We need a fixed-wing drone that takes off and lands vertically, for survey crews who map farms, quarries and forest. They work from tracks and clearings with nowhere to roll out or slide in. I expect to build about 100 a year. It has to fly 1.6 hours on a charge at 20 m/s, counting 90 seconds of hover at each end. It carries our mapping camera, pointing straight down: 0.8 kg, 12 V, body 74 x 100 x 42 mm with a lens 60 mm across and 28 mm long, four M3 holes at 50 x 60 mm. The crews' chargers are for 44.4 V packs.

Keep the span under 3.6 m, and let it come apart so that no piece is over 1.5 m long in the van. Aim for 10 kg ready to fly. It should take 3 g in gusts and a touchdown at 0.5 m/s, sometimes a bit sideways, and live with dust, wet grass and sun. Changing the pack mustn't need tools. On the ground, someone must be able to cut every drive without the autopilot's help and without reaching through a propeller.

For making it, we and our usual suppliers cover milling, turning, sheet-metal work, welding, laser cutting, routing, injection and vacuum moulding, casting, 3D printing in resin and nylon, board assembly, painting and anodising. Nobody here lays up composites, but we can buy standard carbon and laminate stock.

# The design

**1. Two very different jobs**

My running tally comes to 11.75 kg at take-off, so I size for 115 N of weight. The load cases are:
- 3 g on the wing, 346 N.
- 45 N from a lift rotor at full thrust.
- A landing at 0.5 m/s: 150 N up at a foot, 35 N sideways, 120 N on the battery tray and 35 N on the camera mount.

Hover takes about 44 A x 44.4 V = 1,950 W, cruise an estimated 320 W. A 15 Ah pack holds 666 Wh. With a tenth kept back and 98 Wh spent on three minutes of hover, 502 Wh remain, which is 94 minutes of cruise.

**2. Separate drives for lift and cruise**

Tilting the front rotors would save the cruise motor. But an 18 x 6.1 inch hover propeller at its 7,000 rpm limit has a pitch speed of 7,000/60 x 0.155 = 18 m/s, below the cruise speed. So nothing tilts: four fixed rotors lift, and a 15 x 10 inch folding propeller pulls. At 6,200 rpm its pitch speed is 26 m/s.

- **Lift:** 4 x 45 = 180 N, 1.56 times the weight. Full thrust needs 1.05 N m, the motor's peak. Hover needs 64% of that, 0.67 N m, against 0.6 N m continuous, so hover is a short-time duty.
- **Cruise:** full throttle takes 19 A x 0.06 N m/A = 1.1 N m. Cruise uses 38% of that power; at about 5,500 rpm that is at most 0.56 N m, against 0.6 rated.

**3. No tail, 3.2 m span**

A tail on a 0.9 m arm would need about 0.2 m², or 0.3 kg in skins alone. A swept, reflexed wing of about 1.1 m² trims itself, at a lift coefficient near 0.43. The price is a narrow balance range, which one fixed camera helps to keep. Its limits aren't shown here: they must be worked out, and the aircraft weighed against them, before release. A 3.6 m span would make the panels 1.49 m long, with no room for padding. At 3.2 m they are 1.29 m.

**4. Where the rotors stand**

They sit 485 mm fore and aft and 488 mm to each side. That leaves 69 mm sideways between the front discs and the cruise disc, and a 519 mm corridor between the rear discs for a hand.

**5. A shell without lay-up**

Skins are vacuum-formed from 0.8 mm ASA, which stands sunlight. Injection tools for panels this size make no sense at 100 a year. Alone the skins would buckle, so they are bonded to a laser-cut birch frame, with foam stringers in the wider wing bays and foam strips as bonding lands at the edges. Carbon strips of 8 x 1 mm cap the spar. At y = 700 mm, 25 N m over 39 mm of depth and 8 mm² gives 80 MPa.

**6. The wing seam**

Two carbon tubes, 25 and 12 mm, slide through sleeves in body and wings. At 3 g a panel lifts about 110 N with a 0.51 m lever: 56 N m on the main tube's 614 mm³, or 91 MPa. Two M5 locks a side hold the panel on, and a floating connector mates as it slides home. The 3 mm fins stand in the seams.

**7. Booms that can't be swapped**

A 43 mm laminate tube runs through each wing, and a 39.9 mm boom plugs 90 mm into each end. One M4 screw in an aluminium ferrule locks it. At the first vent hole 45 N x 164 mm = 7.4 N m gives roughly 6 MPa, or 18 at the hole's edge with a notch factor of 3. Phenolic laminate tube bears 50 or more, so it is enough. The 37 mm bore houses the finned speed controller. A key stands on opposite sides for clockwise and anticlockwise booms, so neither enters the other's socket.

The motor's screws squeeze the nylon pod's deck between two aluminium plates; brass sleeves limit the squeeze.

**8. Elevons**

Each is one piece of routed spruce on aramid tape. At 20 m/s, 245 Pa x 0.025 m² x 0.05 m x a coefficient of 0.5 gives 0.15 N m. The servo gives 0.3 continuously and 0.9 at stall. Arm and horn are both 22 mm, a parallelogram, so the elevon follows the servo's 25 degrees each way.

**9. Nose, bay and legs**

The cruise motor sits on a turned aluminium firewall in a laminate neck. With the pack out, a long driver reaches its screws through 7 mm holes.

The pack hangs crosswise under a polycarbonate tray, in two straps between printed stops. The camera hangs behind it on four rubber buffers, 5 mm above a glass window in the belly hatch.

The aircraft rests on two front legs and the fins, 6 degrees nose up, which puts the cruise propeller 43 mm off the floor. In a level landing the soles hang 27 mm below its tips. The landing's energy is ½ x 11.75 x 0.5² = 1.47 J; with the rotors still carrying the weight, two foam pads of 15 N/mm absorb 1.5 J in 10 mm, leaving 17 mm.

**10. Wiring**

The pack feeds the power board by AWG8; each of the five propeller motors has its own 25 A fuse and AWG14 pair. A rocker under the tail works transistors in the pack's minus line and cuts every drive while its lead is whole. Power leads to the left wing are tied along the main sleeve. Two hoses join the air data module to a probe outside the cruise propeller's wash.

**Making**

- Skins: vacuum-formed, then router-trimmed.
- Frame: laser-cut plywood; slots with 0.2 mm play locate the webs.
- Edge strips: routed foam. Stringers: laser-cut foam.
- Hatch, pods, carriers, leg sockets and servo frames: sintered PA12. They are needed in small, often handed sets that don't repay moulds.
- Sleeves, boom sockets, booms and neck: sawn laminate tube, drilled in jigs where needed.
- Lock pieces and propeller hub: milled aluminium. Firewall and ferrules: turned. Plates: laser-cut. The milled pieces are black anodised, with threads masked.
- Bought: motors, controllers, propellers, servos, pack, connectors, carbon stock, radio and sensors.

**Assembly and service**

1. Fit the electronics to deck and tray; close the longerons on them and the nose bulkhead; add bulkheads and root ribs.
2. Push the sleeves through, fit the cruise motor, lay the wiring, bond the body skins, then screw on the cowl and fins.
3. Build each wing on its spar, fit the boom socket, leg socket and jacks, bond the lower skin, fit the servo, lay the leads and close the top.
4. Hang the elevons, then add the legs.
5. Slide the wings on, drive four lock screws, and plug in the booms.
6. Fit camera, pack and hatch; propellers go on last.

**Check against the brief**

- Flight time of 1.6 h: 97 minutes estimated against 96, to be tested. Ten seconds of transition at 55 A would use up the difference; a shortfall needs a larger pack.
- Cruise at 20 m/s: to be tested; trim is calculated only, and the balance limits have still to be worked out.
- Hover of 90 s: thrust suffices; motor heating to be tested.
- Camera: met for mass, mounting and 12 V; its view through the 54 mm opening is to be tested. It points straight down only with the body level: its tilt in cruise must be worked out and shimmed away at the camera plate.
- 44.4 V pack: met.
- Span: met, 3.2 m.
- Longest packed piece: met, 1.29 m along the span and about 1.4 m corner to corner.
- Mass of 10 kg: missed, about 11.75 kg. Formed skins, plywood and phenolic tubes weigh more than carbon lay-up would. Can your crews work with 11.75 kg, or should we have shells moulded outside, carbon for the wings and glass fibre for the body so that the aerials inside still work, at the cost of tools and a higher unit price? They would have to replace much of the plywood too: the present skins weigh about 2 x 1.1 m² x 0.79 kg/m² = 1.7 kg, no more than the whole excess.
- 3 g: tubes and caps carry 91 and 80 MPa, where such carbon stock bears 300 or more; bonds and skins to be load-tested.
- Touchdown at 0.5 m/s: to be drop-tested, also sideways.
- Dust and wet: the hatch has a gasket and the frame is varnished, but the motors are open; to be tested.
- Sun: the ASA skins stand it; the bare PA12 and laminate outside need UV-resistant paint, and the aramid hinge tape, which sunlight weakens, needs a flexible UV-proof cover film. Neither is in the model yet.
- Pack change without tools: met, by four thumb screws, two straps and one plug.
- Cutting the drives: missed. The rocker, reached from behind, cuts them only while its lead is whole. Its contact closes for off, so a broken lead can't stop a flight but would leave the drives live; it needs a test before each flight. The rocker must get a second pole on its own lead, so that either lead cuts the drives, and the power board must refuse to switch on while one is broken. It can check both leads while the rocker is off and its contacts are closed. That circuit, room on the board for a second socket, and a sealed two-pole rocker that fits the tail cover have still to be worked out. The model below still has the single lead, and I won't release it for building until this is changed.
- Weak spot: the rear blades pass only about 14 mm above the fins. How far blades and booms bend in a hard landing is still to be calculated, and the fins must be cut lower if the gap can close.

design.py (build123d, millimetres) builds the pieces and their assembly, and ends with product, the parts list, where each made piece names the folder of its shop programs. Its other words: bodies: what moves as one, the first standing still; joins: how the copies of a body hold; joints: a tree, each at 0 in the pose drawn; loops: pins that close a linkage; order: each copy with the way it comes from, and how far; show: about six seconds of the product at work; yearly: how many are made in a year; spec: the ratings, loads, sizes and flows of such a product; drives: what moves each axis; tools: tool points with their payload; balances: it walks, flies, swims or balances; harnesses: wires and cables with their ends, holds and runs, cut to length. Part 1 of 4:

FILE: design.py
"""VTOL flying-wing survey drone: four lift rotors, a puller propeller and two elevons.

Aircraft frame: x aft, y toward the right tip, z up; the origin lies midway between the rotors, at the booms' height.
Wing pieces are drawn for the right side. Of a pair, copy 1 is the left one and copy 2 the right one.
"""
import math
from bisect import bisect
from functools import cache

from build123d import *


# ---------------------------------------------------------------- wing shape
TOP, BELLY = 1, -1
SKIN = 0.74
GLUE = 0.1  # bond line
TIP_Y = 1600
TIP_CORNER_R = 18
SEAM_Y, SEAM_GAP = 330, 1
# Washout and reflex trim the wing: it cruises at 20 m/s with the elevons within 2 degrees of neutral.
STATIONS = [  # y; x and z of the leading and the trailing edge; crown, belly, and the fullness of each toward the tail
    (0, -242, 400, 4, -10, 71, 64, 1.1, 2.3),
    (110, -233, 393, 5, -10, 68, 61, 1.1, 2.3),
    (220, -213, 371, 6, -10, 60, 50, 1.1, 2.3),
    (330, -190, 334, 7, -10, 49, 38, 1.2, 2.3),
    (490, -141, 267, 7, -10, 36, 31, 1.6, 2.3),
    (600, -106, 226, 5, -8.5, 29, 21, 1.6, 2.5),
    (700, -74, 213, 2, -6, 24, 14, 1.5, 2.8),
    (800, -41, 221, -1.5, -4, 21, 11, 1.5, 3),
    (900, -7, 245, -4, -3.2, 19, 9.5, 1.5, 3),
    (1000, 27, 270, -6, -3, 18.2, 9, 1.5, 3),
    (1300, 133, 345, -7.5, -3.3, 16, 7.5, 1.5, 3),
    (1400, 175, 370, -8, -3.4, 14.7, 6.6, 1.55, 3),
    (1500, 240, 395, -8, -3.5, 12, 5, 1.6, 3),
    (1600, 320, 412, -7, -3.6, 7, 3.5, 1.6, 3),
]
NOSE_STRIPS = {"body": (0.03, 0.13), "root": (0.03, 0.14), "wing": (0.03, 0.19)}  # from and to, along the aerofoil
TAIL_STRIPS = {"body": (0.97, 0.99), "root": (0.965, 0.99), "wing": (0.95, 0.99)}
TIP_PLUG_L = 24

# ---------------------------------------------------------------- frame
PLY, THICK_PLY = 3, 4
SLOT_PLAY = 0.2
TAB = 20
RIM = 8  # wood left round a lightening hole
JOINER_PLAY = 0.3
MAIN_JOINER, REAR_JOINER = (-35, 14), (130, 3)  # x, z
MAIN_JOINER_D, REAR_JOINER_D = 25, 12
MAIN_SLEEVE_D, REAR_SLEEVE_D = 27, 14
JOINER_L = 932
LONGERON_Y = 174
NOSE_BULKHEAD_X, MAIN_BULKHEAD_X, REAR_BULKHEAD_X = -201, -57, 152
ARCH_Z = 16
DECK_Z = 28  # underside of the deck and the battery tray
BAY_FRONT_X, ARCH_X, BAY_REAR_X = NOSE_BULKHEAD_X + THICK_PLY / 2, MAIN_BULKHEAD_X - PLY / 2, REAR_BULKHEAD_X - PLY / 2  # faces of the bulkheads
TRAY_X, DECK_X = (BAY_FRONT_X + SLOT_PLAY, ARCH_X - SLOT_PLAY), (-16, BAY_REAR_X - SLOT_PLAY)
BEARER, BEARER_Y = (80, 10), 75
DECK_BEAM_X, DECK_BEAM_TAB, DECK_BEAM_TAB_Z = -10, 10, 46
TRAY_NUT_HOLE = 4.2
LEAD_TIES, HOSE_TIES = ((102, 4), (44, 4)), ((102, -13), (-44, -13))  # y, z on the nose bulkhead
TRAY_TABS, DECK_TABS = (-165, -90), (10, 110)
SPAR_X, SPAR_SWEEP = -55, 16  # where the spar crosses the boom
CAP_W, CAP_T = 8, 1
BOOM_RIB_OFFSET = 29
FORMER_X, FORMER_T = (-78, 55), 6
FORMER_TAB, FORMER_TAB_Z = 24, 5
RIB_Y = (690, 860, 1030, 1220, 1370)
STRINGER_T, STRINGER_PITCH, STRINGER_END_Y = 5, 50, 1490
SERVO_LEAD_Z, SERVO_LEAD_BEHIND_SPAR = 28, 25

# ---------------------------------------------------------------- fins, legs, stance
FIN_T = 3
FIN_HEEL, FIN_HEEL_R = (408, 75), 223  # the arc that stands on the floor
FIN_FRONT_X, FIN_TIP_X, FIN_ROOT_X = 152, 457, 208
FIN_EYE, FIN_EYE_D = (267, 20), 5
FIN_SCREWS, NUT_PLATE_T = ((180, -4), (244, -8)), 6
LEG_X, LEG_D = -254, 8
LEG_TOP_Z, LEG_SOCKET_D, LEG_SOCKET_ROOT_D, LEG_SOCKET_DEPTH = -24, 11.5, 16.5, 20
LEG_SHOE, LEG_KEEL = (100, 24, 2), (80, 6, 4)  # length, width and depth, under the boom socket
FOOT_D, FOOT_T, FOOT_GRIP, FOOT_PAD_H, FOOT_PAD_R = 40, 3, 14, 25, 8  # the pad gives 10 mm in a landing at 0.5 m/s
PITCH = 6  # nose up on the floor, on legs that reach 27 below the cruise propeller in level hover
SIN_PITCH, COS_PITCH = math.sin(math.radians(PITCH)), math.cos(math.radians(PITCH))
ORIGIN_Z = FIN_HEEL_R + FIN_HEEL[0] * SIN_PITCH - FIN_HEEL[1] * COS_PITCH
SOLE_Z = (FOOT_PAD_R - ORIGIN_Z + (LEG_X + FOOT_D / 2 - FOOT_PAD_R) * SIN_PITCH) / COS_PITCH - FOOT_PAD_R
FOOT_Z = SOLE_Z + FOOT_PAD_H + FOOT_T
STANCE = Pos(0, 0, ORIGIN_Z) * Rot(0, PITCH, 0)

# ---------------------------------------------------------------- wing joint
BODY_RIB_Y = SEAM_Y - (FIN_T + THICK_PLY) / 2
ROOT_RIB_Y = SEAM_Y + (FIN_T + THICK_PLY) / 2
RIB_BACK = FIN_T / 2 + THICK_PLY  # from the seam to a root rib's hidden face
FRONT_LOCK, REAR_LOCK = (-124, 31), (66, 29)  # x, z of the tongue's top
LOCK_PIN_OFFSET, LOCK_HOLE_D = 11, 10
LOCK_W, LOCK_SCREW_PITCH, LOCK_BLOCK_T, LOCK_BLOCK_DEPTH = 32, 23, 8, 12
TONGUE_W, TONGUE_T, TONGUE_FLANGE, TONGUE_NOSE, TONGUE_CHAMFER, TONGUE_BUSH_D = 12, 7, 6, 19, 1.5, 8
LOCK_PLATE, LOCK_PLATE_AHEAD = (38, 16, 0.5), 11
ROOT_PLUG, ROOT_PLUG_BACK, ROOT_SEAT = (18, -2), 9, (62, 22, 3)
ROOT_PLUG_FLANGE, ROOT_PLUG_BODY, ROOT_PLUG_PITCH, ROOT_PLUG_BUSH = (53, 12.5), (39.6, 9.2), 47, 3  # D-sub 9W4, shell B
ROOT_CUPS = {"1": -15, "2": -8.5, "3": 8.5, "4": 15, **{str(k + 5): 2.3 * (k - 2) for k in range(5)}}  # four power and five signal contacts

# ---------------------------------------------------------------- booms and lift drives
ROTOR_X, BOOM_Y = 485, 488
ROTOR_ANGLES = (61, 90, -20, 33)  # front left, front right, rear right, rear left
SOCKET_D, SOCKET_BORE, SOCKET_END = 43, 40, 312
BOOM_D, BOOM_BORE, BOOM_INSERTED = 39.9, 37, 90
BOOM_LOCK_X, BOOM_LOCK_D = 280, 4.2
BOOM_SIGHT_X, BOOM_SIGHT_D = 250, 2.5
FAIRING_X, FAIRING_T, FAIRING_FLARE = (122, 242), 0.9, 12
WIRE_PORT_D = 20
BOOM_START, BOOM_END = SOCKET_END - BOOM_INSERTED - ROTOR_X, -30  # measured outward from the rotor's axis
BOOM_VENTS, BOOM_VENT_D = (-164, -148, -132), 10
FERRULE_D, FERRULE_BORE, FERRULE_L, FERRULE_CHAMFER = 36.8, 26, 12, 0.5
POD_D, POD_TOP, POD_DECK, POD_WALL, POD_SPIGOT = 46, 20.5, 4, 2.5, 30
SEAT_T = 2
POD_SCREWS, MOTOR_SLEEVE_D, MOTOR_SLEEVE_L, BACKING_PLATE = (-38, -53), 4.5, 3.8, (26, 26, 2)
MOTOR_PCD = 25  # 4 x M3, the usual outrunner base
LIFT_MOTOR_D, LIFT_MOTOR_H, LIFT_BASE_T = 56, 27, 4
LEAD_X, LEAD_SLOT = -17, (13, 6)  # where the phase leads pass through the seat
PROP_SCREW_PITCH, PROP_HUB_D, PROP_HUB_T = 12, 26, 7
LIFT_BLADE = [(8, 19, 6, 0), (26, 22, 5.5, 8), (46, 33, 4.6, 17), (70, 42, 4, 18), (100, 41, 3.4, 14), (140, 34, 2.7, 10),
              (180, 26, 2, 8), (212, 19, 1.5, 7), (228.5, 10, 1, 6)]  # radius, chord, thickness, angle
LIFT_ESC, LIFT_ESC_FINS, LIFT_ESC_X, LIFT_ESC_PITCH, SHELF_Z = (56, 24, 10), 8, -100, 40, -6
BOOM_PLUG, BOOM_PLUG_L, BOOM_JACK_L, BOOM_PLUG_GAP, BOOM_SHROUD = (22, 10), 12, 18, 0.5, 7
BOOM_CUPS = {"1": -6.5, "2": 6.5, "3": -1.5, "4": 1.5}  # two power and two signal contacts
CARRIER_L, CARRIER_NOSE, CARRIER_PIN_HOLE, CUSHION_T = 10, 3, 2.1, 1.5
BOOM_PLUG_PLAY = 0.3  # in its sintered carrier; epoxy fills it
BOOM_FACE = BOOM_START - CARRIER_NOSE
JACK_FACE = BOOM_FACE - BOOM_PLUG_GAP
CARRIER_PIN_X, JACK_SCREW_X = BOOM_START + CARRIER_L / 2, JACK_FACE - BOOM_JACK_L / 2
BOOM_KEY, BOOM_KEY_R, BOOM_KEY_ANGLE, BOOM_KEY_PLAY, BOOM_KEY_FLARE = (26, 6, 5), 15, 35, 0.3, (8, 4)
SADDLE_X, SADDLE_W, SADDLE_T = (-189, -66), 36, 1.1

# ---------------------------------------------------------------- cruise drive (z runs forward from the firewall)
FIREWALL_X = -319
NECK_D, NECK_BORE = 62, 58
FIREWALL_D, FIREWALL_BORE, FIREWALL_T, FIREWALL_LAND, FIREWALL_SPIGOT = 59.8, 52, 3, 42, 14
FIREWALL_VENT_D, FIREWALL_VENT_R, SHAFT_RELIEF_D = 12, 19, 11
NECK_L = NOSE_BULKHEAD_X + THICK_PLY / 2 - FIREWALL_X - FIREWALL_LAND
NECK_SPIGOT, NECK_FLANGE, NECK_HOOD, NECK_MOUNT_WALL = 36, (68, 64, 2.5), (31, 60, 56), 1.5
HOOD_ACCESS_D = 7  # passes the cruise motor's screws and their driver
COWL_D, COWL_WALL, COWL_FRONT, COWL_MOUTH_D = 64, 2, 56, 38
COWL_OUTLETS, COWL_OUTLET_D = [(180, -13), (160, -31), (200, -31)], 14  # underneath
COWL_SCREWS = [(angle, -8) for angle in (45, 135, 225, 315)] + [(90, -33), (270, -33)]
CRUISE_MOTOR_D, CRUISE_MOTOR_L, CRUISE_BASE_T, CRUISE_STACK_Z, HUB_Z = 50, 50, 6, 11, 70
HUB_T, HUB_D, HUB_ARM_W, HUB_PIN_R, HUB_REACH, HUB_PCD, HUB_PILOT = 10, 26, 15, 38, 43, 15, 6
BLADE_ROOT, FORK_PLAY, BLADE_BOLT_HOLE = 8, 0.05, 3.1  # the usual 8 mm blade root with a 3 mm bolt
FORK_FLOOR_R, BLADE_FOLD = 30.5, 89  # folded, a blade lies on the cowl
CRUISE_ANGLE = 12
CRUISE_BLADE = [(44, 7, 6, 60), (56, 12, 5, 52), (76, 23, 4, 34), (100, 30, 3.2, 24), (128, 30, 2.5, 18), (156, 23, 1.9, 15),
                (178, 14, 1.3, 13), (190, 5, 0.8, 12)]

# ---------------------------------------------------------------- elevons
HINGE_INNER, HINGE_OUTER = (221, 1036), (354, 1522)
HINGE_GAP, ELEVON_END_GAP = 0.3, 2
ELEVON_WEDGE, ELEVON_BEVEL, ELEVON_LAND = 13, 42, 0.6
TAPE_W, TAPE_T = 14, 0.2
TAPE_LEAF = 8  # the lower tape's bond on the hinge web and on the elevon's nose
HORN_Y = 1140
HORN_SCREWS = ((266, HORN_Y), (277, HORN_Y))
FRAME_SCREWS = ((151, 1122), (194, 1122))
ARM, ARM_T, LINK, LINK_SLOPE, LINK_PIN_D = 22, 2, 63, 4.5, 1.6  # a parallelogram
CLEVIS_L, CLEVIS_W, CLEVIS_GRIP, PUSHROD_D = 20, 5.5, 9, 3
SERVO, SERVO_MIDDLE, SERVO_LUG_PITCH, SERVO_LUG_T = (30, 35, 10), (-70.5, -22.5), 37, 2
SERVO_BAY, SERVO_BAY_MIDDLE, SERVO_LEDGE, COVER_SCREW_PITCH = (53, 110), (-70.5, -42), 3, (43, 100)
SERVO_PLUG, SERVO_PLUG_ROOM = (-70.5, -72), (35, 48)

# ---------------------------------------------------------------- body equipment
BUTTON, BUTTON_D = (215, -280), 8
BAY_VENTS, BAY_VENT_D = [(105 + 11 * k, 286) for k in range(4)], 5
DRAIN_D, BODY_DRAINS, WING_DRAINS = 4, ((-193, 0), (-20, 250), (175, -90), (175, 90)), ((-20, 400), (55, 780), (205, 1300))
HATCH, HATCH_X, HATCH_R, HATCH_T, HATCH_LEDGE, GASKET_T = (306, 316), -25, 24, 1.2, 10, 1
HATCH_SCREWS, HATCH_TONGUE_Y = [(x, j * y) for x, y in ((121, 80), (-40, 151)) for j in (-1, 1)], (-60, 60)
HATCH_HOLE_D, HATCH_SLOT_L = 4.8, 6  # ISO 273 coarse for M4; the side pair is slotted along the span
WINDOW_D, WINDOW_T, WINDOW_Z = 58, 2, -59
TAIL_COVER, TAIL_COVER_AT, TAIL_LEDGE, TAIL_SCREW_PITCH = (108, 64), (256, -70), 7, (100, 44)
MASTER_X, MASTER_HOLE, MASTER_DEPTH, MASTER_PANEL = 283, 15, 12, 1.5
BATTERY, BATTERY_X, BATTERY_PAD_T, STRAP_Y, STRAP_W, STRAP_T = (91, 206, 65), -114, 2, 60, 20, 1.5
BATTERY_STOP, BATTERY_STOP_PITCH, BATTERY_CHEEK, BATTERY_ROOM, STOP_LINER = (101, 11, 20), 44, (3, 14, 16), 2, (3, 12)
SIDE_UNIT, SIDE_UNIT_AT, SIDE_UNIT_PITCH, ESC_PLATE = (62, 34, 15), (-128, 144), 48, (84, 46, 2)
AIRSPEED, AIRSPEED_AT, AIRSPEED_PITCH = (18, 30, 15), (-176, -70), 16
PITOT_AT, PITOT_D, PITOT_REACH, PITOT_BASE, PITOT_OPENING = (-200, 225, -21), 4, 75, (8, 24), (27, 15)  # outside the propeller's wash
HOSE_PITCH, NIPPLE_L = 3.6, 5
AERIAL, AERIAL_AT = (14, 80, 1), (-250, 8)  # upright
PILOT_LINK, PILOT_LINK_AT = (18, 22, 8), (-3, -64)
GNSS, GNSS_X, GNSS_PITCH, GNSS_POST = (44, 44, 13), 240, 32, 4  # in the tail, far from the drives' current
CAMERA, CAMERA_X, LENS_D, LENS_L, CAMERA_SCREW_PITCH = (74, 100, 42), 50, 60, 28, (50, 60)
CAMERA_PLATE, CAMERA_DAMPER_PITCH = (100, 92, 2), (88, 76)
DAMPER_D, DAMPER_H, STANDOFF_H, STUD_L = 8, 8, 20, 8
BOARD_T, BOARD_R, BOARD_HOLE_INSET = 1.6, 3, 5
POWER_BOARD, POWER_BOARD_AT = (120, 96), (60, 108)
MAIN_WIRES, MAIN_WIRE_HOLE = ((-47, 24), (-47, 10)), 4.8  # from the board's middle, x aft and y to the right
WING_OUTLETS, OUTLET_PEGS, OUTLET_PEG_D = {1: (-32, -32.5), 2: (-11, -32.5)}, ((5.17, -6.03), (-10.87, -6.03)), 3  # Mega-Fit 2 x 2
AUTOPILOT, AUTOPILOT_AT = (84, 68), (60, -104)

# ---------------------------------------------------------------- the nets of each plug, from pin 1 on
LINK_PINS = ["+5V", "GND", "+6V", "GND", "CURRENT", "VOLTAGE", "TRIGGER", "CRUISE", "ROTOR2", "ROTOR3", "SERVO2"]
WING_PINS = {1: ["ROTOR1", "ROTOR4", "SERVO1", "+6V", "GND"], 2: ["ROTOR2", "ROTOR3", "SERVO2", "+6V", "GND"]}
CAMERA_PINS, CRUISE_PINS, SAFETY_PINS = ["+12V", "GND", "TRIGGER"], ["CRUISE", "GND"], ["+3V3", "LAMP", "SAFETY"]
GNSS_PINS, AIRSPEED_PINS = ["+5V", "GNSS_TX", "GNSS_RX", "SCL", "SDA", "GND"], ["+5V", "SCL", "SDA", "GND"]
RADIO_PINS, PILOT_PINS = ["+5V", "RADIO_TX", "RADIO_RX", "GND", "GND"], ["+5V", "PILOT_TX", "PILOT_RX", "GND"]
MASTER_PINS = ["OFF", "PACK_MINUS"]

BOTTOM_UP = (Align.CENTER, Align.CENTER, Align.MIN)
TOP_DOWN = (Align.CENTER, Align.CENTER, Align.MAX)
CLEAR = {2.2: 2.4, 2.5: 2.9, 3: 3.4, 4: 4.5, 5: 6}  # clearance holes; the wing locks' M5 takes up the plywood's scatter
PILOT_D = 1.7  # for 2.2 tapping screws


# ================================================================ the wing's surface
def row_at(rows, place, level_start=False):
    """The row of a table at any place of its first column, on curves that never overshoot."""
    k = min(bisect([row[0] for row in rows], place), len(rows) - 1) - 1
    rates = [[(v - u) / (b[0] - a[0]) for u, v in zip(a, b)] for a, b in zip(rows, rows[1:])]
    slopes = [[0 if level_start else rate for rate in rates[0]],
              *([2 * p * q / (p + q) if p * q > 0 else 0 for p, q in zip(a, b)] for a, b in zip(rates, rates[1:])), rates[-1]]
    h = rows[k + 1][0] - rows[k][0]
    t = (place - rows[k][0]) / h
    return [(1 + 2 * t) * (1 - t) ** 2 * a + t * (1 - t) ** 2 * h * p + t * t * (3 - 2 * t) * b + t * t * (t - 1) * h * q
            for a, b, p, q in zip(rows[k], rows[k + 1], slopes[k], slopes[k + 1])][1:]


@cache
def station(y):
    return row_at(STATIONS, abs(y), level_start=True)


def mould(y, t, side):
    """A point of the reflexed aerofoil on the skin's inside; t squared is the share of the chord."""
    nose, tail, nose_z, tail_z, crown, belly, crown_fullness, belly_fullness = station(y)
    depth, bluntness, fullness = (crown, 2.6, crown_fullness) if side == TOP else (-belly, 1 + 1.6 * crown / belly, belly_fullness)
    s = t * t
    shape = t * (1 - s) * (bluntness * (1 - s) ** 3 + 8.25 * s * (1 - s) ** 2 + 7.8 * s * s * (1 - s) + fullness * s ** 3)
    return Vector(nose + (tail - nose) * s, y, nose_z + (tail_z - nose_z) * s + depth * shape)


def normal(y, t, side):
    return (mould(y, t + 1e-4, side) - mould(y, t - 1e-4, side)).cross(mould(y + 1, t, side) - mould(y - 1, t, side)).normalized() * side


def surface(y, t, side, out=0):
    """The point at y that lies `out` outside the skin's inside."""
    n = normal(y, t, side)
    outward = Vector(n.X if t < 1 else 0, 0, n.Z)  # the trailing edge is trimmed upright
    return mould(y, t, side) + outward * (out / outward.dot(n))


def chord_t(x, y):
    nose, tail = station(y)[:2]
    return math.sqrt(min(max((x - nose) / (tail - nose), 0), 1))


def height(x, y, side):
    return mould(y, chord_t(x, y), side).Z


def on_skin(x, y, side, out=SKIN):
    """The plane that touches the skin at x, y, facing outward."""
    n = normal(y, chord_t(x, y), side)
    return Plane(Vector(x, y, height(x, y, side)) + n * out, x_dir=Vector(1, 0, 0) - n * n.X, z_dir=n)


def sections(y0, y1, first, second, t0=0, t1=1, pitch=22):
    """Loft sections of what lies between two surfaces, each given as (side, out); they stand closer toward the ends."""
    count, faces = max(math.ceil((y1 - y0) / pitch), 6), []
    for k in range(count + 1):
        y = y0 + (y1 - y0) * (0.3 * k / count + 0.35 * (1 - math.cos(math.pi * k / count)))
        a, b = (Edge.make_spline([surface(y, t0 + (t1 - t0) * i / 20, *face) for i in range(21)], parameters=list(range(21)))
                for face in (first, second))
        faces.append(Face(Wire([a, Edge.make_line(a @ 1, b @ 1), b, Edge.make_line(b @ 0, a @ 0)])))
    return faces


def patch(plan, first, second, t0=0.15, t1=0.95):
    """What lies between two surfaces, within a sketch seen from above."""
    box = plan.bounding_box()
    with BuildPart() as part:
        loft(sections(box.min.Y - 3, box.max.Y + 3, first, second, t0, t1))
        extrude(plan, amount=120, both=True, mode=Mode.INTERSECT)
    return part.part


def left_hand(right):
    with BuildPart() as part:
        add(right)
        mirror(about=Plane.XZ, mode=Mode.REPLACE)
    return part.part


def rounded_plan(place, size, radius, grow=0, band=0):
    """A rounded rectangle, larger by `grow` all round; with `band`, only a rim of that width."""
    with BuildSketch() as plan:
        with Locations(place):
            RectangleRounded(size[0] + 2 * grow, size[1] + 2 * grow, radius + grow)
            if band:
                RectangleRounded(size[0] + 2 * (grow - band), size[1] + 2 * (grow - band), radius + grow - band, mode=Mode.SUBTRACT)
    return plan.sketch


# ================================================================ places that follow from the sizes
def rib_plane(y):
    return Plane.XZ.offset(-y)


def upright(x, y, sweep):
    """The plane of a web that runs outboard through x, y."""
    way = Vector(math.sin(math.radians(sweep)), math.cos(math.radians(sweep)), 0)
    return Plane((x, y, 0), x_dir=way, z_dir=way.cross(Vector(0, 0, 1)))


def spar_x(y):
    return SPAR_X + (y - BOOM_Y) * math.tan(math.radians(SPAR_SWEEP))


def along_spar(y):
    return (y - BOOM_Y) / math.cos(math.radians(SPAR_SWEEP))


def hinge_at(y):
    return HINGE_A + HINGE_WAY * ((y - HINGE_A.Y) / HINGE_WAY.Y)


HINGE_A, HINGE_B = (Vector(x, y, height(x, y, TOP) + SKIN) for x, y in (HINGE_INNER, HINGE_OUTER))
HINGE_WAY, HINGE_L = (HINGE_B - HINGE_A).normalized(), (HINGE_B - HINGE_A).length
HINGE_SWEEP = math.degrees(math.atan2(HINGE_WAY.X, HINGE_WAY.Y))
SPAR = upright(SPAR_X, BOOM_Y, SPAR_SWEEP)
HINGE_WEB = upright(*HINGE_INNER, HINGE_SWEEP).offset(-HINGE_GAP - PLY / 2)
ELEVON = Plane(HINGE_A, x_dir=HINGE_WAY, z_dir=(surface(HINGE_A.Y, 1, TOP, SKIN) - HINGE_A).cross(HINGE_WAY))  # y runs forward
ELEVON_TAIL = [ELEVON.to_local_coords(surface(y, 1, TOP, SKIN)) for y in (HINGE_A.Y + ELEVON_END_GAP, HINGE_B.Y - ELEVON_END_GAP)]
LINK_WAY = HINGE_WEB.z_dir.rotate(Axis((0, 0, 0), HINGE_WAY), -LINK_SLOPE)
LINKAGE = Plane(hinge_at(HORN_Y), x_dir=LINK_WAY, z_dir=LINK_WAY.cross(HINGE_WAY))  # y runs along the hinge
SERVO_BAY_PLAN = Pos(hinge_at(HORN_Y).X, HORN_Y) * Rot(0, 0, -HINGE_SWEEP) * Pos(*SERVO_BAY_MIDDLE)
COVER_SCREWS = [on_skin(*tuple((SERVO_BAY_PLAN * Pos(i * COVER_SCREW_PITCH[0] / 2, j * COVER_SCREW_PITCH[1] / 2)).position)[:2], BELLY)
                for i in (-1, 1) for j in (-1, 1)]
SERVO_SCREWS = [LINKAGE.location * Pos(SERVO_MIDDLE[0] + i * SERVO_LUG_PITCH / 2, SERVO_MIDDLE[1], -SERVO_LUG_T / 2) * Rot(180, 0, 0)
                for i in (-1, 1)]
NOSE = Plane((FIREWALL_X, 0, 0), x_dir=(0, 0, 1), z_dir=(-1, 0, 0)).location
FRONT_PIN, REAR_PIN = (FRONT_LOCK[0], SEAM_Y - LOCK_PIN_OFFSET), (REAR_LOCK[0], SEAM_Y + LOCK_PIN_OFFSET)
BODY_HOLES = {TOP: [(FRONT_PIN, LOCK_HOLE_D), ((FRONT_PIN[0], -FRONT_PIN[1]), LOCK_HOLE_D), (BUTTON, BUTTON_D + 0.2),
                    *[(place, BAY_VENT_D) for place in BAY_VENTS]],
              BELLY: [(place, DRAIN_D) for place in BODY_DRAINS]}
WING_HOLES = {TOP: [(REAR_PIN, LOCK_HOLE_D), *[(place, CLEAR[2.2]) for place in FRAME_SCREWS]], BELLY: [(place, DRAIN_D) for place in WING_DRAINS]}
BODY_SPAN = (SEAM_GAP / 2 - SEAM_Y, SEAM_Y - SEAM_GAP / 2)
WING_SPAN = (SEAM_Y + SEAM_GAP / 2, TIP_Y)
BAY_W = 2 * LONGERON_Y - PLY
BODY_SLEEVE_L = 2 * BODY_RIB_Y + THICK_PLY
WING_SLEEVE_L = BOOM_Y - BOOM_RIB_OFFSET - ROOT_RIB_Y + THICK_PLY


def corners(middle, pitch):
    return [(middle[0] + i * pitch[0] / 2, middle[1] + j * pitch[1] / 2) for i in (-1, 1) for j in (-1, 1)]


def board_holes(size, middle=(0, 0)):
    return corners(middle, [side - 2 * BOARD_HOLE_INSET for side in size])


def radial(angle, z, radius):
    """A place on a cylinder about z, facing outward."""
    return Rot(0, 0, angle) * Pos(radius, 0, z) * Rot(0, 90, 0)


DAMPERS, GEL_MOUNTS = corners((CAMERA_X, 0), CAMERA_DAMPER_PITCH), board_holes(AUTOPILOT, AUTOPILOT_AT)
STANDOFFS = board_holes(POWER_BOARD, POWER_BOARD_AT)
ESC_SCREWS, RADIO_SCREWS = ([(SIDE_UNIT_AT[0] + i * SIDE_UNIT_PITCH / 2, j * SIDE_UNIT_AT[1]) for i in (-1, 1)] for j in (1, -1))
STOP_Y = (BATTERY[1] + BATTERY_STOP[1]) / 2 + BATTERY_ROOM
STOP_SCREWS = corners((BATTERY_X, 0), (BATTERY_STOP_PITCH, 2 * STOP_Y))
AIRSPEED_SCREWS = [(AIRSPEED_AT[0], AIRSPEED_AT[1] + j * AIRSPEED_PITCH / 2) for j in (-1, 1)]
TRAY_SCREWS = ESC_SCREWS + RADIO_SCREWS + AIRSPEED_SCREWS
GNSS_HOLES = [(0, -GNSS_PITCH / 2), (0, GNSS_PITCH / 2)]
LIFT_ESC_HOLES = [(-LIFT_ESC_PITCH / 2, 0), (LIFT_ESC_PITCH / 2, 0)]
GNSS_SEAT, MASTER_SEAT = (on_skin(x, TAIL_COVER_AT[1], BELLY, SKIN + GLUE).location for x in (GNSS_X, MASTER_X))
TAIL_SCREWS = [on_skin(x, y, BELLY).location for x, y in corners(TAIL_COVER_AT, TAIL_SCREW_PITCH)]
PITOT = Plane(PITOT_AT, x_dir=(0, 0, 1), z_dir=(-1, 0, 0)).location
PITOT_PLAN, PITOT_SCREW = (PITOT_AT[0] + PITOT_BASE[1] / 2, PITOT_AT[1]), PITOT * radial(180, -5, PITOT_BASE[0] / 2 + 6)
MOTOR_SCREWS = corners((0, 0), [MOTOR_PCD / math.sqrt(2)] * 2)
HUB_SCREWS = [Rot(0, 0, angle) * Pos(HUB_PCD / 2, 0) for angle in (60, 180, 300)]


# ================================================================ skins
def tube_notch(side, y_axis, diameter, edge):
    """Where a tube along x breaks through a skin at its leading (0) or trailing (1) edge, seen from above."""
    radius, points = diameter / 2 + 0.4, []
    reach = math.acos(max(side * mould(y_axis, edge, side).Z, 0) / radius)
    for k in range(7, -8, -1):
        y, z = y_axis + radius * math.sin(reach * k / 7), radius * math.cos(reach * k / 7)
        inside, outside = edge, 0.58
        for _ in range(24):
            t = (inside + outside) / 2
            inside, outside = (t, outside) if side * mould(y, t, side).Z < z else (inside, t)
        points.append(Vector(mould(y, t, side).X + 0.3, y))
    beyond, flare = (Vector(200, 0), Vector(0, 0)) if edge else (Vector(-40, 0), Vector(0, 12))
    with BuildSketch() as notch:
        with BuildLine():
            Spline(points)
            Polyline(points[-1], points[-1] + beyond - flare, points[0] + beyond + flare, points[0])
        make_face()
    return notch.sketch


def fin_slot(hand):
    return rounded_plan((FIN_FRONT_X + 147, hand * SEAM_Y), (300, FIN_T + 1.4), 1.6)


def body_cutouts(side):
    with BuildSketch() as cutouts:
        add([tube_notch(side, 0, NECK_D, 0), fin_slot(-1), fin_slot(1)])
        if side == BELLY:
            add([hatch_plan(0), tail_plan(0), rounded_plan(PITOT_PLAN, PITOT_OPENING, 3.5)])
    return cutouts.sketch


def tip_corner():
    """What rounds the tip's trailing corner."""
    y = TIP_Y - TIP_CORNER_R
    x = station(y)[1]
    with BuildSketch() as corner:
        with Locations((x - TIP_CORNER_R, y)):
            Rectangle(3 * TIP_CORNER_R, 2 * TIP_CORNER_R, align=Align.MIN)
            Circle(TIP_CORNER_R + 0.2, mode=Mode.SUBTRACT)
    return corner.sketch


def wing_cutouts(side):
    ahead = HINGE_GAP / HINGE_WAY.Y
    with BuildSketch() as cutouts:
        Polygon((HINGE_A.X - ahead, HINGE_A.Y), (450, HINGE_A.Y), (450, HINGE_B.Y), (HINGE_B.X - ahead, HINGE_B.Y), align=None)
        fillet(cutouts.vertices(), 1.6)
        add([tube_notch(side, BOOM_Y, SOCKET_D, 0), tube_notch(side, BOOM_Y, SOCKET_D, 1), fin_slot(1), tip_corner()])
        if side == BELLY:
            add(rounded_plan(SERVO_BAY_PLAN, SERVO_BAY, 4))
    return cutouts.sketch


def skin(span, side, cutouts, drilled):
    with BuildPart() as shell:
        loft(sections(span[0] - 60, span[1], (side, 0), (side, SKIN)))
        split(bisect_by=rib_plane(span[0]), keep=Keep.BOTTOM)
        extrude(cutouts, amount=120, both=True, mode=Mode.SUBTRACT)
        for (x, y), diameter in drilled:
            with Locations(on_skin(x, y, side)):
                Hole(diameter / 2, 3)
    return shell.part


def body_skin(side):
    return skin(BODY_SPAN, side, body_cutouts(side), BODY_HOLES[side])


@cache
def wing_skin(side):
    return skin(WING_SPAN, side, wing_cutouts(side), WING_HOLES[side])


def make_body_top_skin():
    return body_skin(TOP)


def make_body_belly_skin():
    return body_skin(BELLY)


def make_right_top_skin():
    return wing_skin(TOP)


def make_right_lower_skin():
    return wing_skin(BELLY)


def make_left_top_skin():
    return left_hand(wing_skin(TOP))


def make_left_lower_skin():
    return left_hand(wing_skin(BELLY))


@cache
def make_right_tip_plug():
    with BuildPart() as plug:
        loft(sections(TIP_Y - TIP_PLUG_L, TIP_Y, (TOP, -GLUE), (BELLY, -GLUE), 0.08, 0.96))
        extrude(tip_corner(), amount=30, both=True, mode=Mode.SUBTRACT)
    return plug.part


def make_left_tip_plug():
    return left_hand(make_right_tip_plug())


@cache
def make_right_saddle():
    """The dark doubler that ties the boom socket to the top skin."""
    middle, size = (sum(SADDLE_X) / 2, BOOM_Y), (SADDLE_X[1] - SADDLE_X[0], SADDLE_W)
    with BuildPart() as saddle:
        loft(sections(BOOM_Y - 30, BOOM_Y + 30, (TOP, SKIN + GLUE + SADDLE_T), (BELLY, 0), 0.01, 0.6))
        with Locations((SADDLE_X[0], BOOM_Y, 0)):
            Cylinder(SOCKET_D / 2 + GLUE + SADDLE_T, 180, rotation=(0, 90, 0))
        extrude(Pos(0, 0, 11) * rounded_plan(middle, size, 4), amount=50, mode=Mode.INTERSECT)
        loft(sections(BOOM_Y - 32, BOOM_Y + 32, (TOP, SKIN + GLUE), (BELLY, 0), 0.01, 0.6), mode=Mode.SUBTRACT)
        with Locations((SADDLE_X[0], BOOM_Y, 0)):
            Cylinder(SOCKET_D / 2 + GLUE, 200, rotation=(0, 90, 0), mode=Mode.SUBTRACT)
    return saddle.part


def make_left_saddle():
    return left_hand(make_right_saddle())


def fairing_section(x):
    """A cap over the socket, and a fillet down to the skin on each side."""
    def foot(aside):
        return Vector(x, BOOM_Y + aside, height(x, BOOM_Y + aside, TOP) + SKIN + GLUE + FAIRING_T)

    radius = max(SOCKET_D / 2 + GLUE + FAIRING_T, foot(0).Z + 0.6)
    reach = math.acos(max(foot(0).Z, 0) / radius)
    width, angle = (radius + FAIRING_FLARE) * math.sin(reach) + 3, 0.7 * reach
    left, crest, right = (Vector(x, BOOM_Y + i * radius * math.sin(angle), radius * math.cos(i * angle)) for i in (-1, 0, 1))
    fillets = [Edge.make_spline([point, foot(i * width)], tangents=[Vector(0, i * math.cos(angle), -math.sin(angle)), Vector(0, i, -0.1)])
               for i, point in ((-1, left), (1, right))]
    base = Wire.make_polygon([foot(-width), foot(-width) - (0, 0, 4), foot(width) - (0, 0, 4), foot(width)], close=False)
    return Face(Wire([Edge.make_three_point_arc(left, crest, right), *fillets, *base.edges()]))


@cache
def make_right_boom_fairing():
    """Blends the boom socket into the top skin toward the trailing edge."""
    with BuildPart() as fairing:
        loft([fairing_section(FAIRING_X[0] + (FAIRING_X[1] - FAIRING_X[0]) * k / 6) for k in range(7)])
        loft(sections(BOOM_Y - 42, BOOM_Y + 42, (TOP, SKIN + GLUE), (TOP, -10), 0.7, 0.999), mode=Mode.SUBTRACT)
        with BuildSketch(Plane.YZ):
            with Locations((BOOM_Y, -10)):
                SlotCenterToCenter(20, SOCKET_D + 2 * GLUE, rotation=90)
        extrude(amount=SOCKET_END, mode=Mode.SUBTRACT)
    return fairing.part


def make_left_boom_fairing():
    return left_hand(make_right_boom_fairing())


# ================================================================ edge strips
BODY_BAY_Y = SEAM_Y - RIB_BACK - GLUE
BOOM_BOX = BOOM_RIB_OFFSET + THICK_PLY / 2 + GLUE
ROOT_BAY = (SEAM_Y + RIB_BACK + GLUE, BOOM_Y - BOOM_BOX)
STRIPS = {  # span, and from and to along the aerofoil
    "body nose": ((NECK_D / 2 + 0.5, BODY_BAY_Y), NOSE_STRIPS["body"]), "body tail": ((-BODY_BAY_Y, BODY_BAY_Y), TAIL_STRIPS["body"]),
    "root nose": (ROOT_BAY, NOSE_STRIPS["root"]), "root tail": (ROOT_BAY, TAIL_STRIPS["root"]),
    "wing nose": ((BOOM_Y + BOOM_BOX, TIP_Y - TIP_PLUG_L - GLUE), NOSE_STRIPS["wing"]), "wing tail": ((BOOM_Y + BOOM_BOX, HINGE_INNER[1]), TAIL_STRIPS["wing"])}


@cache
def strip(kind):
    """Rigid foam from skin to skin: it lines up their edges, and gives each a bonding land."""
    span, reach = STRIPS[kind]
    with BuildPart() as foam:
        loft(sections(*span, (TOP, -GLUE), (BELLY, -GLUE), *reach, pitch=10))
    return foam.part


def between_strips(y, panel):
    """Where a rib begins and ends."""
    faces = (y - PLY / 2, y + PLY / 2)
    return (max(surface(v, NOSE_STRIPS[panel][1], TOP, -GLUE).X for v in faces) + GLUE, min(mould(v, TAIL_STRIPS[panel][0], TOP).X for v in faces) - GLUE)


def make_right_wing_nose_strip():
    return strip("wing nose")


def make_left_wing_nose_strip():
    return left_hand(strip("wing nose"))


def make_right_wing_tail_strip():
    return strip("wing tail")


def make_left_wing_tail_strip():
    return left_hand(strip("wing tail"))


def make_right_root_nose_strip():
    return strip("root nose")


def make_left_root_nose_strip():
    return left_hand(strip("root nose"))


def make_right_root_tail_strip():
    return strip("root tail")


def make_left_root_tail_strip():
    return left_hand(strip("root tail"))


def make_right_body_nose_strip():
    return strip("body nose")


def make_left_body_nose_strip():
    return left_hand(strip("body nose"))


def make_body_tail_strip():
    return strip("body tail")


# ================================================================ hatch
HATCH_IN = SKIN - HATCH_T
LEDGE_OUT = HATCH_IN - GASKET_T
LEDGE_IN = LEDGE_OUT - 3


def hatch_plan(grow, band=0):
    return rounded_plan((HATCH_X, 0), HATCH, HATCH_R, grow, band)


def make_hatch_frame():
    with BuildPart() as frame:
        add(patch(hatch_plan(HATCH_LEDGE, 2 * HATCH_LEDGE), (BELLY, -GLUE), (BELLY, LEDGE_IN)))
        add(patch(hatch_plan(0.3), (BELLY, 3), (BELLY, LEDGE_OUT)), mode=Mode.SUBTRACT)
        with Locations(*[on_skin(x, y, BELLY, HATCH_IN - 0.03) for x, y in HATCH_SCREWS]):
            Cylinder(5.5, 9, align=TOP_DOWN)
            Hole(2.5, 10)  # for M4 inserts
    return frame.part


def make_hatch_gasket():
    """Against the dust and spray that the rotors throw up. At its free thickness: the hatch squeezes it by a third."""
    with BuildPart() as gasket:
        add(patch(hatch_plan(-0.2, 6), (BELLY, HATCH_IN + GASKET_T / 2), (BELLY, LEDGE_OUT)))
        with Locations(*[on_skin(x, y, BELLY) for x, y in HATCH_SCREWS]):
            Hole(5.6, 6)
    return gasket.part


def make_hatch():
    """Two tongues hook behind the frame at the front; four thumb screws and a deep rim keep the gasket squeezed."""
    ledge_x = HATCH_X - HATCH[0] / 2 + HATCH_LEDGE
    with BuildSketch() as ribs:
        with Locations((MAIN_BULKHEAD_X + 6, 0), (0, 0)):
            Rectangle(1.5, HATCH[1] - 2 * HATCH_LEDGE - 10)
    with BuildPart() as hatch:
        add(patch(hatch_plan(-HATCH_LEDGE - 4.5, 1.5), (BELLY, 0.3), (BELLY, HATCH_IN - 11)))
        with Locations((ledge_x, 0, DECK_Z - BATTERY_PAD_T - BATTERY[2] - STRAP_T - 1)):
            Box(40, BATTERY[1] + 20, 20, align=BOTTOM_UP, mode=Mode.SUBTRACT)  # the rim passes under the pack
        add(patch(hatch_plan(-0.5), (BELLY, SKIN), (BELLY, HATCH_IN)))
        add(patch(ribs.sketch, (BELLY, 0.2), (BELLY, HATCH_IN - 3)))
        for y in HATCH_TONGUE_Y:
            with Locations(on_skin(ledge_x, y, BELLY, LEDGE_IN - 0.2)):
                with Locations((4, 0, 0)):
                    Box(4, 16, HATCH_IN - LEDGE_IN + 0.7, align=BOTTOM_UP)
                with Locations((1.5, 0, 0)):
                    Box(9, 16, 2.5, align=TOP_DOWN)
        add(patch(holes([(CAMERA_X, 0)], WINDOW_D + 4), (BELLY, 0.25), (BELLY, -12)))
        with Locations((CAMERA_X, 0, WINDOW_Z + WINDOW_T)):
            Cylinder(WINDOW_D / 2 + 3, 15, align=BOTTOM_UP, mode=Mode.SUBTRACT)
            CounterBoreHole(WINDOW_D / 2 - 2, WINDOW_D / 2 + 0.5, WINDOW_T, 20)
        with Locations(on_skin(HATCH_X, 0, BELLY)):
            Hole(DRAIN_D / 2, 3)
        with Locations(*[on_skin(x, y, BELLY) for x, y in HATCH_SCREWS[:2]]):
            Hole(HATCH_HOLE_D / 2, 3)
        for x, y in HATCH_SCREWS[2:]:
            with BuildSketch(on_skin(x, y, BELLY)):
                SlotOverall(HATCH_SLOT_L, HATCH_HOLE_D, rotation=90)
            extrude(amount=3, both=True, mode=Mode.SUBTRACT)
    return hatch.part


def make_camera_window():
    return tube(WINDOW_D, 0, WINDOW_T)


def tail_plan(grow, band=0):
    return rounded_plan(TAIL_COVER_AT, TAIL_COVER, 10, grow, band)


def make_tail_frame():
    with BuildPart() as frame:
        add(patch(tail_plan(TAIL_LEDGE, 2 * TAIL_LEDGE), (BELLY, -GLUE), (BELLY, HATCH_IN - 2.5), t1=0.98))
        with Locations(*[place * Pos(0, 0, -HATCH_T - 0.5) for place in TAIL_SCREWS]):
            Cylinder(2.8, 6, align=TOP_DOWN)
            Hole(PILOT_D / 2, 8)
        add(patch(tail_plan(0.3), (BELLY, 3), (BELLY, HATCH_IN), t1=0.98), mode=Mode.SUBTRACT)
    return frame.part


def make_tail_cover():
    """Carries the satellite receiver inside, and the master switch in a guard ring outside."""
    with BuildPart() as cover:
        add(patch(tail_plan(-0.5), (BELLY, SKIN), (BELLY, HATCH_IN), t1=0.98))
        with Locations(GNSS_SEAT), Locations(*GNSS_HOLES):
            Cylinder(4, GNSS_POST, align=TOP_DOWN)
            Hole(CLEAR[3] / 2, 6)
        with Locations(MASTER_SEAT):
            with Locations((0, 0, -MASTER_PANEL)):
                Cylinder(13.5, MASTER_PANEL + 5, align=BOTTOM_UP)
            Cylinder(12, 6, align=BOTTOM_UP, mode=Mode.SUBTRACT)
            Hole(MASTER_HOLE / 2, 4)
        with Locations(*TAIL_SCREWS):
            Hole(CLEAR[2.2] / 2, 3)
    return cover.part


# ================================================================ plywood frame
def web_limits(plane, u, width):
    """Lowest and highest z that a square-edged web of this width has room for, at u along its plane."""
    spots = [plane.from_local_coords((u, 0, w)) for w in (-width / 2, width / 2)]
    return max(height(p.X, p.Y, BELLY) for p in spots), min(height(p.X, p.Y, TOP) for p in spots)


def web_outline(plane, u0, u1, width, inset=GLUE, cap=None):
    """The outline of a web between the skins; with `cap`, only a spar cap's strip along that skin."""
    places = [u0 + (u1 - u0) * (1 - math.cos(math.pi * k / 44)) / 2 for k in range(45)]
    low = [(u, web_limits(plane, u, width)[0] + inset) for u in places]
    high = [(u, web_limits(plane, u, width)[1] - inset) for u in places]
    if cap:
        low, high = ([(u, z - CAP_T) for u, z in high], high) if cap == TOP else (low, [(u, z + CAP_T) for u, z in low])
    with BuildSketch() as outline:
        with BuildLine():
            Spline(low)
            Line(low[-1], high[-1])
            Spline(high[::-1])
            Line(high[0], low[0])
        make_face()
    return outline.sketch


def rib_outline(y, width):
    nose, tail = station(abs(y) + width / 2)[:2]
    return web_outline(rib_plane(y), nose + 2, tail - 20, width)


def lightening(plane, places, largest=60):
    with BuildSketch() as holes:
        for u in places:
            low, high = web_limits(plane, u, PLY)
            with Locations((u, round((low + high) / 2))):
                Circle(min(round(high - low) - 2 * RIM, largest) / 2)
    return holes.sketch


def slots(places, width, depth):
    with BuildSketch() as cut:
        with Locations(*places):
            Rectangle(width + SLOT_PLAY, depth + SLOT_PLAY)
    return cut.sketch


def holes(places, diameter):
    with BuildSketch() as cut:
        with Locations(*places):
            Circle(diameter / 2)
    return cut.sketch


def halving(u, z, width, side):
    """Half of a cross-halving joint: a slot from z out through the top or the belly edge."""
    return slots([(u, z + side * 50)], width, 100 - SLOT_PLAY)


def skew(crossing, thickness):
    """The width of the slot that a web needs where ribs and spar cross."""
    return crossing / math.cos(math.radians(SPAR_SWEEP)) + thickness * math.tan(math.radians(SPAR_SWEEP))


def spar_middle(y):
    return round(sum(web_limits(SPAR, along_spar(y), CAP_W)) / 2)


def spar_crossing(y, thickness):
    """A rib's slot for the spar and its notches for the two caps."""
    low, high = web_limits(SPAR, along_spar(y), CAP_W)
    return [halving(spar_x(y), spar_middle(y), skew(THICK_PLY, thickness), BELLY),
            slots([(spar_x(y), low), (spar_x(y), high)], skew(CAP_W, thickness), 2 * CAP_T + 0.8)]


def sleeve_holes():
    return [holes([MAIN_JOINER], MAIN_SLEEVE_D + GLUE), holes([REAR_JOINER], REAR_SLEEVE_D + GLUE)]


def joint_face_holes(block, tongue):
    """What both root ribs have: sleeves, connector, and the two locks, of which each rib carries one block and one tongue."""
    across = (-LOCK_SCREW_PITCH / 2, LOCK_SCREW_PITCH / 2)
    return [*sleeve_holes(), rounded_plan(ROOT_PLUG, ROOT_PLUG_FLANGE, 1, 1),
            slots([(x, z - TONGUE_T / 2) for x, z in (block, tongue)], TONGUE_W, TONGUE_T),
            holes([(block[0] + u, block[1] + LOCK_BLOCK_T / 2) for u in across], CLEAR[3]),
            holes([(tongue[0] + u, tongue[1] - TONGUE_T / 2) for u in across], CLEAR[3])]


def plate(outline, cutouts, thickness):
    """A flat piece, centred on its thickness."""
    with BuildPart() as part:
        with BuildSketch():
            add(outline)
            for cutout in cutouts:
                add(cutout, mode=Mode.SUBTRACT)
        extrude(amount=thickness / 2, both=True)
    return part.part


def tabs(places, length, width):
    return slots(places, length - SLOT_PLAY, width - SLOT_PLAY)


def make_body_rib():
    return plate(rib_outline(BODY_RIB_Y, THICK_PLY), [
        *joint_face_holes(FRONT_LOCK, REAR_LOCK), holes(FIN_SCREWS, CLEAR[4]),
        slots([(MAIN_BULKHEAD_X, 0), (REAR_BULKHEAD_X, 0)], PLY, TAB), holes([(-95, 0), (88, -4)], 40)], THICK_PLY)


def make_longeron():
    return plate(web_outline(rib_plane(LONGERON_Y), *between_strips(LONGERON_Y, "body"), PLY), [
        *sleeve_holes(), slots([(NOSE_BULKHEAD_X, 4)], THICK_PLY, TAB),
        slots([(x, DECK_Z + PLY / 2) for x in TRAY_TABS + DECK_TABS], TAB, PLY), slots([(DECK_BEAM_X, DECK_BEAM_TAB_Z)], PLY, DECK_BEAM_TAB),
        halving(MAIN_BULKHEAD_X, ARCH_Z + 14, PLY, TOP), halving(REAR_BULKHEAD_X, 0, PLY, TOP),
        holes([(-150, -4), (-92, -4)], 44), rounded_plan((50, -12), (110, 48), 20),
        lightening(rib_plane(LONGERON_Y), (195, 250))], PLY)


def make_tail_rib():
    return plate([web_outline(rib_plane(0), REAR_BULKHEAD_X + PLY / 2, between_strips(0, "body")[1], PLY), tabs([(REAR_BULKHEAD_X + 1, -20)], PLY + 2, TAB)],
                 [lightening(rib_plane(0), (200, 265, 315))], PLY)


def make_nose_bulkhead():
    plane = Plane.YZ.offset(NOSE_BULKHEAD_X)
    return plate([web_outline(plane, -BAY_W / 2, BAY_W / 2, THICK_PLY), tabs([(0, 4)], BAY_W + 2 * PLY, TAB)],
                 [holes([(0, 0)], NECK_D + GLUE), lightening(plane, (-130, -75, 75, 130), 40)], THICK_PLY)

def cross_bulkhead(x, joint_z, cutouts):
    reach = BODY_RIB_Y - THICK_PLY / 2
    return plate([web_outline(Plane.YZ.offset(x), -reach, reach, PLY), tabs([(0, 0)], 2 * (reach + PLY), TAB)],
                 [halving(-LONGERON_Y, joint_z, PLY, BELLY), halving(LONGERON_Y, joint_z, PLY, BELLY), *cutouts], PLY)


def make_main_bulkhead():
    return cross_bulkhead(MAIN_BULKHEAD_X, ARCH_Z + 14, [
        rounded_plan((0, ARCH_Z - 50), (BAY_W + 2, 100), 12), holes([(y, 46) for y in range(-120, 121, 60)], 30),
        holes([(y, -8) for y in (-280, -220, 220, 280)], 44)])


def make_rear_bulkhead():
    return cross_bulkhead(REAR_BULKHEAD_X, 0, [
        slots([(0, -20)], PLY, TAB), lightening(Plane.YZ.offset(REAR_BULKHEAD_X), (-280, -215, -125, -50, 50, 125, 215, 280), 50)])


def make_avionics_deck():
    return plate([rounded_plan((sum(DECK_X) / 2, 0), (DECK_X[1] - DECK_X[0], BAY_W), 3), tabs([(x, 0) for x in DECK_TABS], TAB, BAY_W + 2 * PLY)],
                 [holes(DAMPERS + GEL_MOUNTS + STANDOFFS, CLEAR[3]), rounded_plan(POWER_BOARD_AT, (90, 70), 10),
                  rounded_plan(AUTOPILOT_AT, (54, 44), 10), rounded_plan((CAMERA_X, 0), (60, 56), 10)], PLY)


def make_deck_beam():
    """Stands between the deck's front edge and the top skin, and takes the camera's weight to the longerons."""
    return plate([web_outline(Plane.YZ.offset(DECK_BEAM_X), -BAY_W / 2, BAY_W / 2, PLY), tabs([(0, DECK_BEAM_TAB_Z)], BAY_W + 2 * PLY, DECK_BEAM_TAB)],
                 [halving(0, DECK_Z + PLY, BAY_W, BELLY), holes([(y, 49) for y in range(-140, 141, 35)], 18)], PLY)


def make_bearer():
    """A strip on a bulkhead, under an edge of the tray or the deck."""
    return plate(rounded_plan((0, 0), BEARER, 1), [], THICK_PLY)


def make_battery_tray():
    straps = corners((BATTERY_X, 0), (BATTERY[0] - 2, 2 * STRAP_Y))
    with BuildSketch() as outline:
        with Locations((sum(TRAY_X) / 2, 0)):
            RectangleRounded(TRAY_X[1] - TRAY_X[0], BAY_W, 3)
        add(tabs([(x, 0) for x in TRAY_TABS], TAB, BAY_W + 2 * PLY))
        with Locations(*[place for x in TRAY_TABS for place in corners((x, 0), (TAB + 4, BAY_W))]):
            Circle(2, mode=Mode.SUBTRACT)  # cutter reliefs
    return plate(outline.sketch, [holes(TRAY_SCREWS, TRAY_NUT_HOLE), holes(STOP_SCREWS, CLEAR[2.2]),
                                  rounded_plan((BATTERY_X, 0), (80, 76), 10), *[rounded_plan(place, (10, STRAP_W + 0.2), 2) for place in straps]], PLY)


def make_wing_root_rib():
    return plate(rib_outline(ROOT_RIB_Y, THICK_PLY), [
        *joint_face_holes(REAR_LOCK, FRONT_LOCK), holes(FIN_SCREWS, 9),
        slots([(spar_x(ROOT_RIB_Y), 0)], skew(THICK_PLY, THICK_PLY), TAB), holes([(88, -4)], 40), holes([(-70, 4)], 28)], THICK_PLY)


def boom_rib(y, cutouts):
    return plate(rib_outline(y, THICK_PLY), [*spar_crossing(y, THICK_PLY), holes([(0, SERVO_LEAD_Z)], 7), *cutouts,
                                             slots([(x, FORMER_TAB_Z) for x in FORMER_X], FORMER_T, FORMER_TAB)], THICK_PLY)


def make_inner_boom_rib():
    return boom_rib(BOOM_Y - BOOM_RIB_OFFSET, [*sleeve_holes(), holes([(0, 0)], WIRE_PORT_D), holes([(90, 0)], 34)])


def make_outer_boom_rib():
    return boom_rib(BOOM_Y + BOOM_RIB_OFFSET, [holes([(-15, 0), (25, 0), (90, 0), (130, -3)], 24)])


def boom_former(x):
    inside = 2 * BOOM_RIB_OFFSET - THICK_PLY
    return plate([web_outline(upright(x, BOOM_Y, 0), -inside / 2, inside / 2, FORMER_T), tabs([(0, FORMER_TAB_Z)], inside + 2 * THICK_PLY, FORMER_TAB)],
                 [holes([(0, 0)], SOCKET_D + GLUE)], FORMER_T)


def make_front_boom_former():
    return boom_former(FORMER_X[0])


def make_rear_boom_former():
    return boom_former(FORMER_X[1])


STRINGERS = {  # row behind the spar, and from and to in y
    "A": (1, BOOM_Y + BOOM_BOX, RIB_Y[2] - PLY / 2), "B": (2, BOOM_Y + BOOM_BOX, RIB_Y[2] - PLY / 2),
    "C": (3, BOOM_Y + BOOM_BOX, RIB_Y[1] - PLY / 2), "D": (1, RIB_Y[3] + PLY / 2, STRINGER_END_Y)}


def behind_spar(y, distance):
    """The x and z of a place midway between the skins."""
    x = spar_x(y) + distance
    return x, round(sum(web_limits(rib_plane(y), x, PLY)) / 2)


def wing_rib(y):
    """Ribs ahead of the elevon end at the hinge web; the servo's lead passes through the first hole."""
    start, end = between_strips(y, "wing")
    if y > HINGE_A.Y:
        end = hinge_at(y - PLY / 2).X - (HINGE_GAP + PLY) / HINGE_WAY.Y - 0.05
    return plate(web_outline(rib_plane(y), start, end, PLY), [
        *spar_crossing(y, PLY), holes([behind_spar(y, SERVO_LEAD_BEHIND_SPAR + k * STRINGER_PITCH) for k in range(2)], 10),
        *[halving(*behind_spar(y, row * STRINGER_PITCH), skew(STRINGER_T, PLY), TOP) for row, y0, y1 in STRINGERS.values() if y0 < y < y1]], PLY)


def stringer(row, y0, y1):
    """A web of rigid foam, bonded to both skins: it leaves them panels too narrow to buckle at 3 g."""
    plane = upright(SPAR_X + row * STRINGER_PITCH, BOOM_Y, SPAR_SWEEP)
    return plate(web_outline(plane, along_spar(y0) + 0.9, along_spar(y1) - 0.9, STRINGER_T),
                 [halving(along_spar(y), behind_spar(y, row * STRINGER_PITCH)[1], skew(PLY, STRINGER_T), BELLY) for y in RIB_Y if y0 < y < y1], STRINGER_T)


def make_stringer_a():
    return stringer(*STRINGERS["A"])


def make_stringer_b():
    return stringer(*STRINGERS["B"])


def make_stringer_c():
    return stringer(*STRINGERS["C"])


def make_stringer_d():
    return stringer(*STRINGERS["D"])


def make_wing_rib_a():
    return wing_rib(RIB_Y[0])


def make_wing_rib_b():
    return wing_rib(RIB_Y[1])


def make_wing_rib_c():
    return wing_rib(RIB_Y[2])


def make_wing_rib_d():
    return wing_rib(RIB_Y[3])


def make_wing_rib_e():
    return wing_rib(RIB_Y[4])


SPAR_ENDS = (along_spar(SEAM_Y + RIB_BACK) + 1.2, along_spar(RIB_Y[-1] + 30))


def make_spar():
    crossings = [(BOOM_Y - BOOM_RIB_OFFSET, THICK_PLY), (BOOM_Y + BOOM_RIB_OFFSET, THICK_PLY), *[(y, PLY) for y in RIB_Y]]
    with BuildSketch() as passage:
        Ellipse(skew(SOCKET_D, THICK_PLY) / 2 + GLUE, SOCKET_D / 2 + GLUE)
    return plate([web_outline(SPAR, *SPAR_ENDS, CAP_W, CAP_T + 1.5 * GLUE), tabs([(SPAR_ENDS[0], 0)], 2 * THICK_PLY, TAB)],
                 [passage.sketch, *[halving(along_spar(y), spar_middle(y), skew(t, THICK_PLY), TOP) for y, t in crossings]], THICK_PLY)


def make_top_spar_cap():
    return plate(web_outline(SPAR, *SPAR_ENDS, CAP_W, cap=TOP), [], CAP_W)


def make_lower_spar_cap():
    return plate(web_outline(SPAR, *SPAR_ENDS, CAP_W, cap=BELLY), [], CAP_W)


def make_hinge_web():
    return plate(web_outline(HINGE_WEB, -4.5, HINGE_L + 20, PLY), [], PLY)


# ================================================================ tubes
def tube(outside, bore, length, lead_in=0):
    """Along z, centred."""
    with BuildPart() as part:
        Cylinder(outside / 2, length)
        if lead_in:
            chamfer(part.edges().filter_by(GeomType.CIRCLE), lead_in)
        if bore:
            Hole(bore / 2)
    return part.part


def make_main_joiner():
    return tube(MAIN_JOINER_D, MAIN_JOINER_D - 3, JOINER_L, 1)


def make_rear_joiner():
    return tube(REAR_JOINER_D, REAR_JOINER_D - 2, JOINER_L, 0.7)


def make_main_body_sleeve():
    return tube(MAIN_SLEEVE_D, MAIN_JOINER_D + JOINER_PLAY, BODY_SLEEVE_L)


def make_rear_body_sleeve():
    return tube(REAR_SLEEVE_D, REAR_JOINER_D + JOINER_PLAY, BODY_SLEEVE_L)


def make_main_wing_sleeve():
    return tube(MAIN_SLEEVE_D, MAIN_JOINER_D + JOINER_PLAY, WING_SLEEVE_L)


def make_rear_wing_sleeve():
    return tube(REAR_SLEEVE_D, REAR_JOINER_D + JOINER_PLAY, WING_SLEEVE_L)


def make_neck():
    return tube(NECK_D, NECK_BORE, NECK_L)
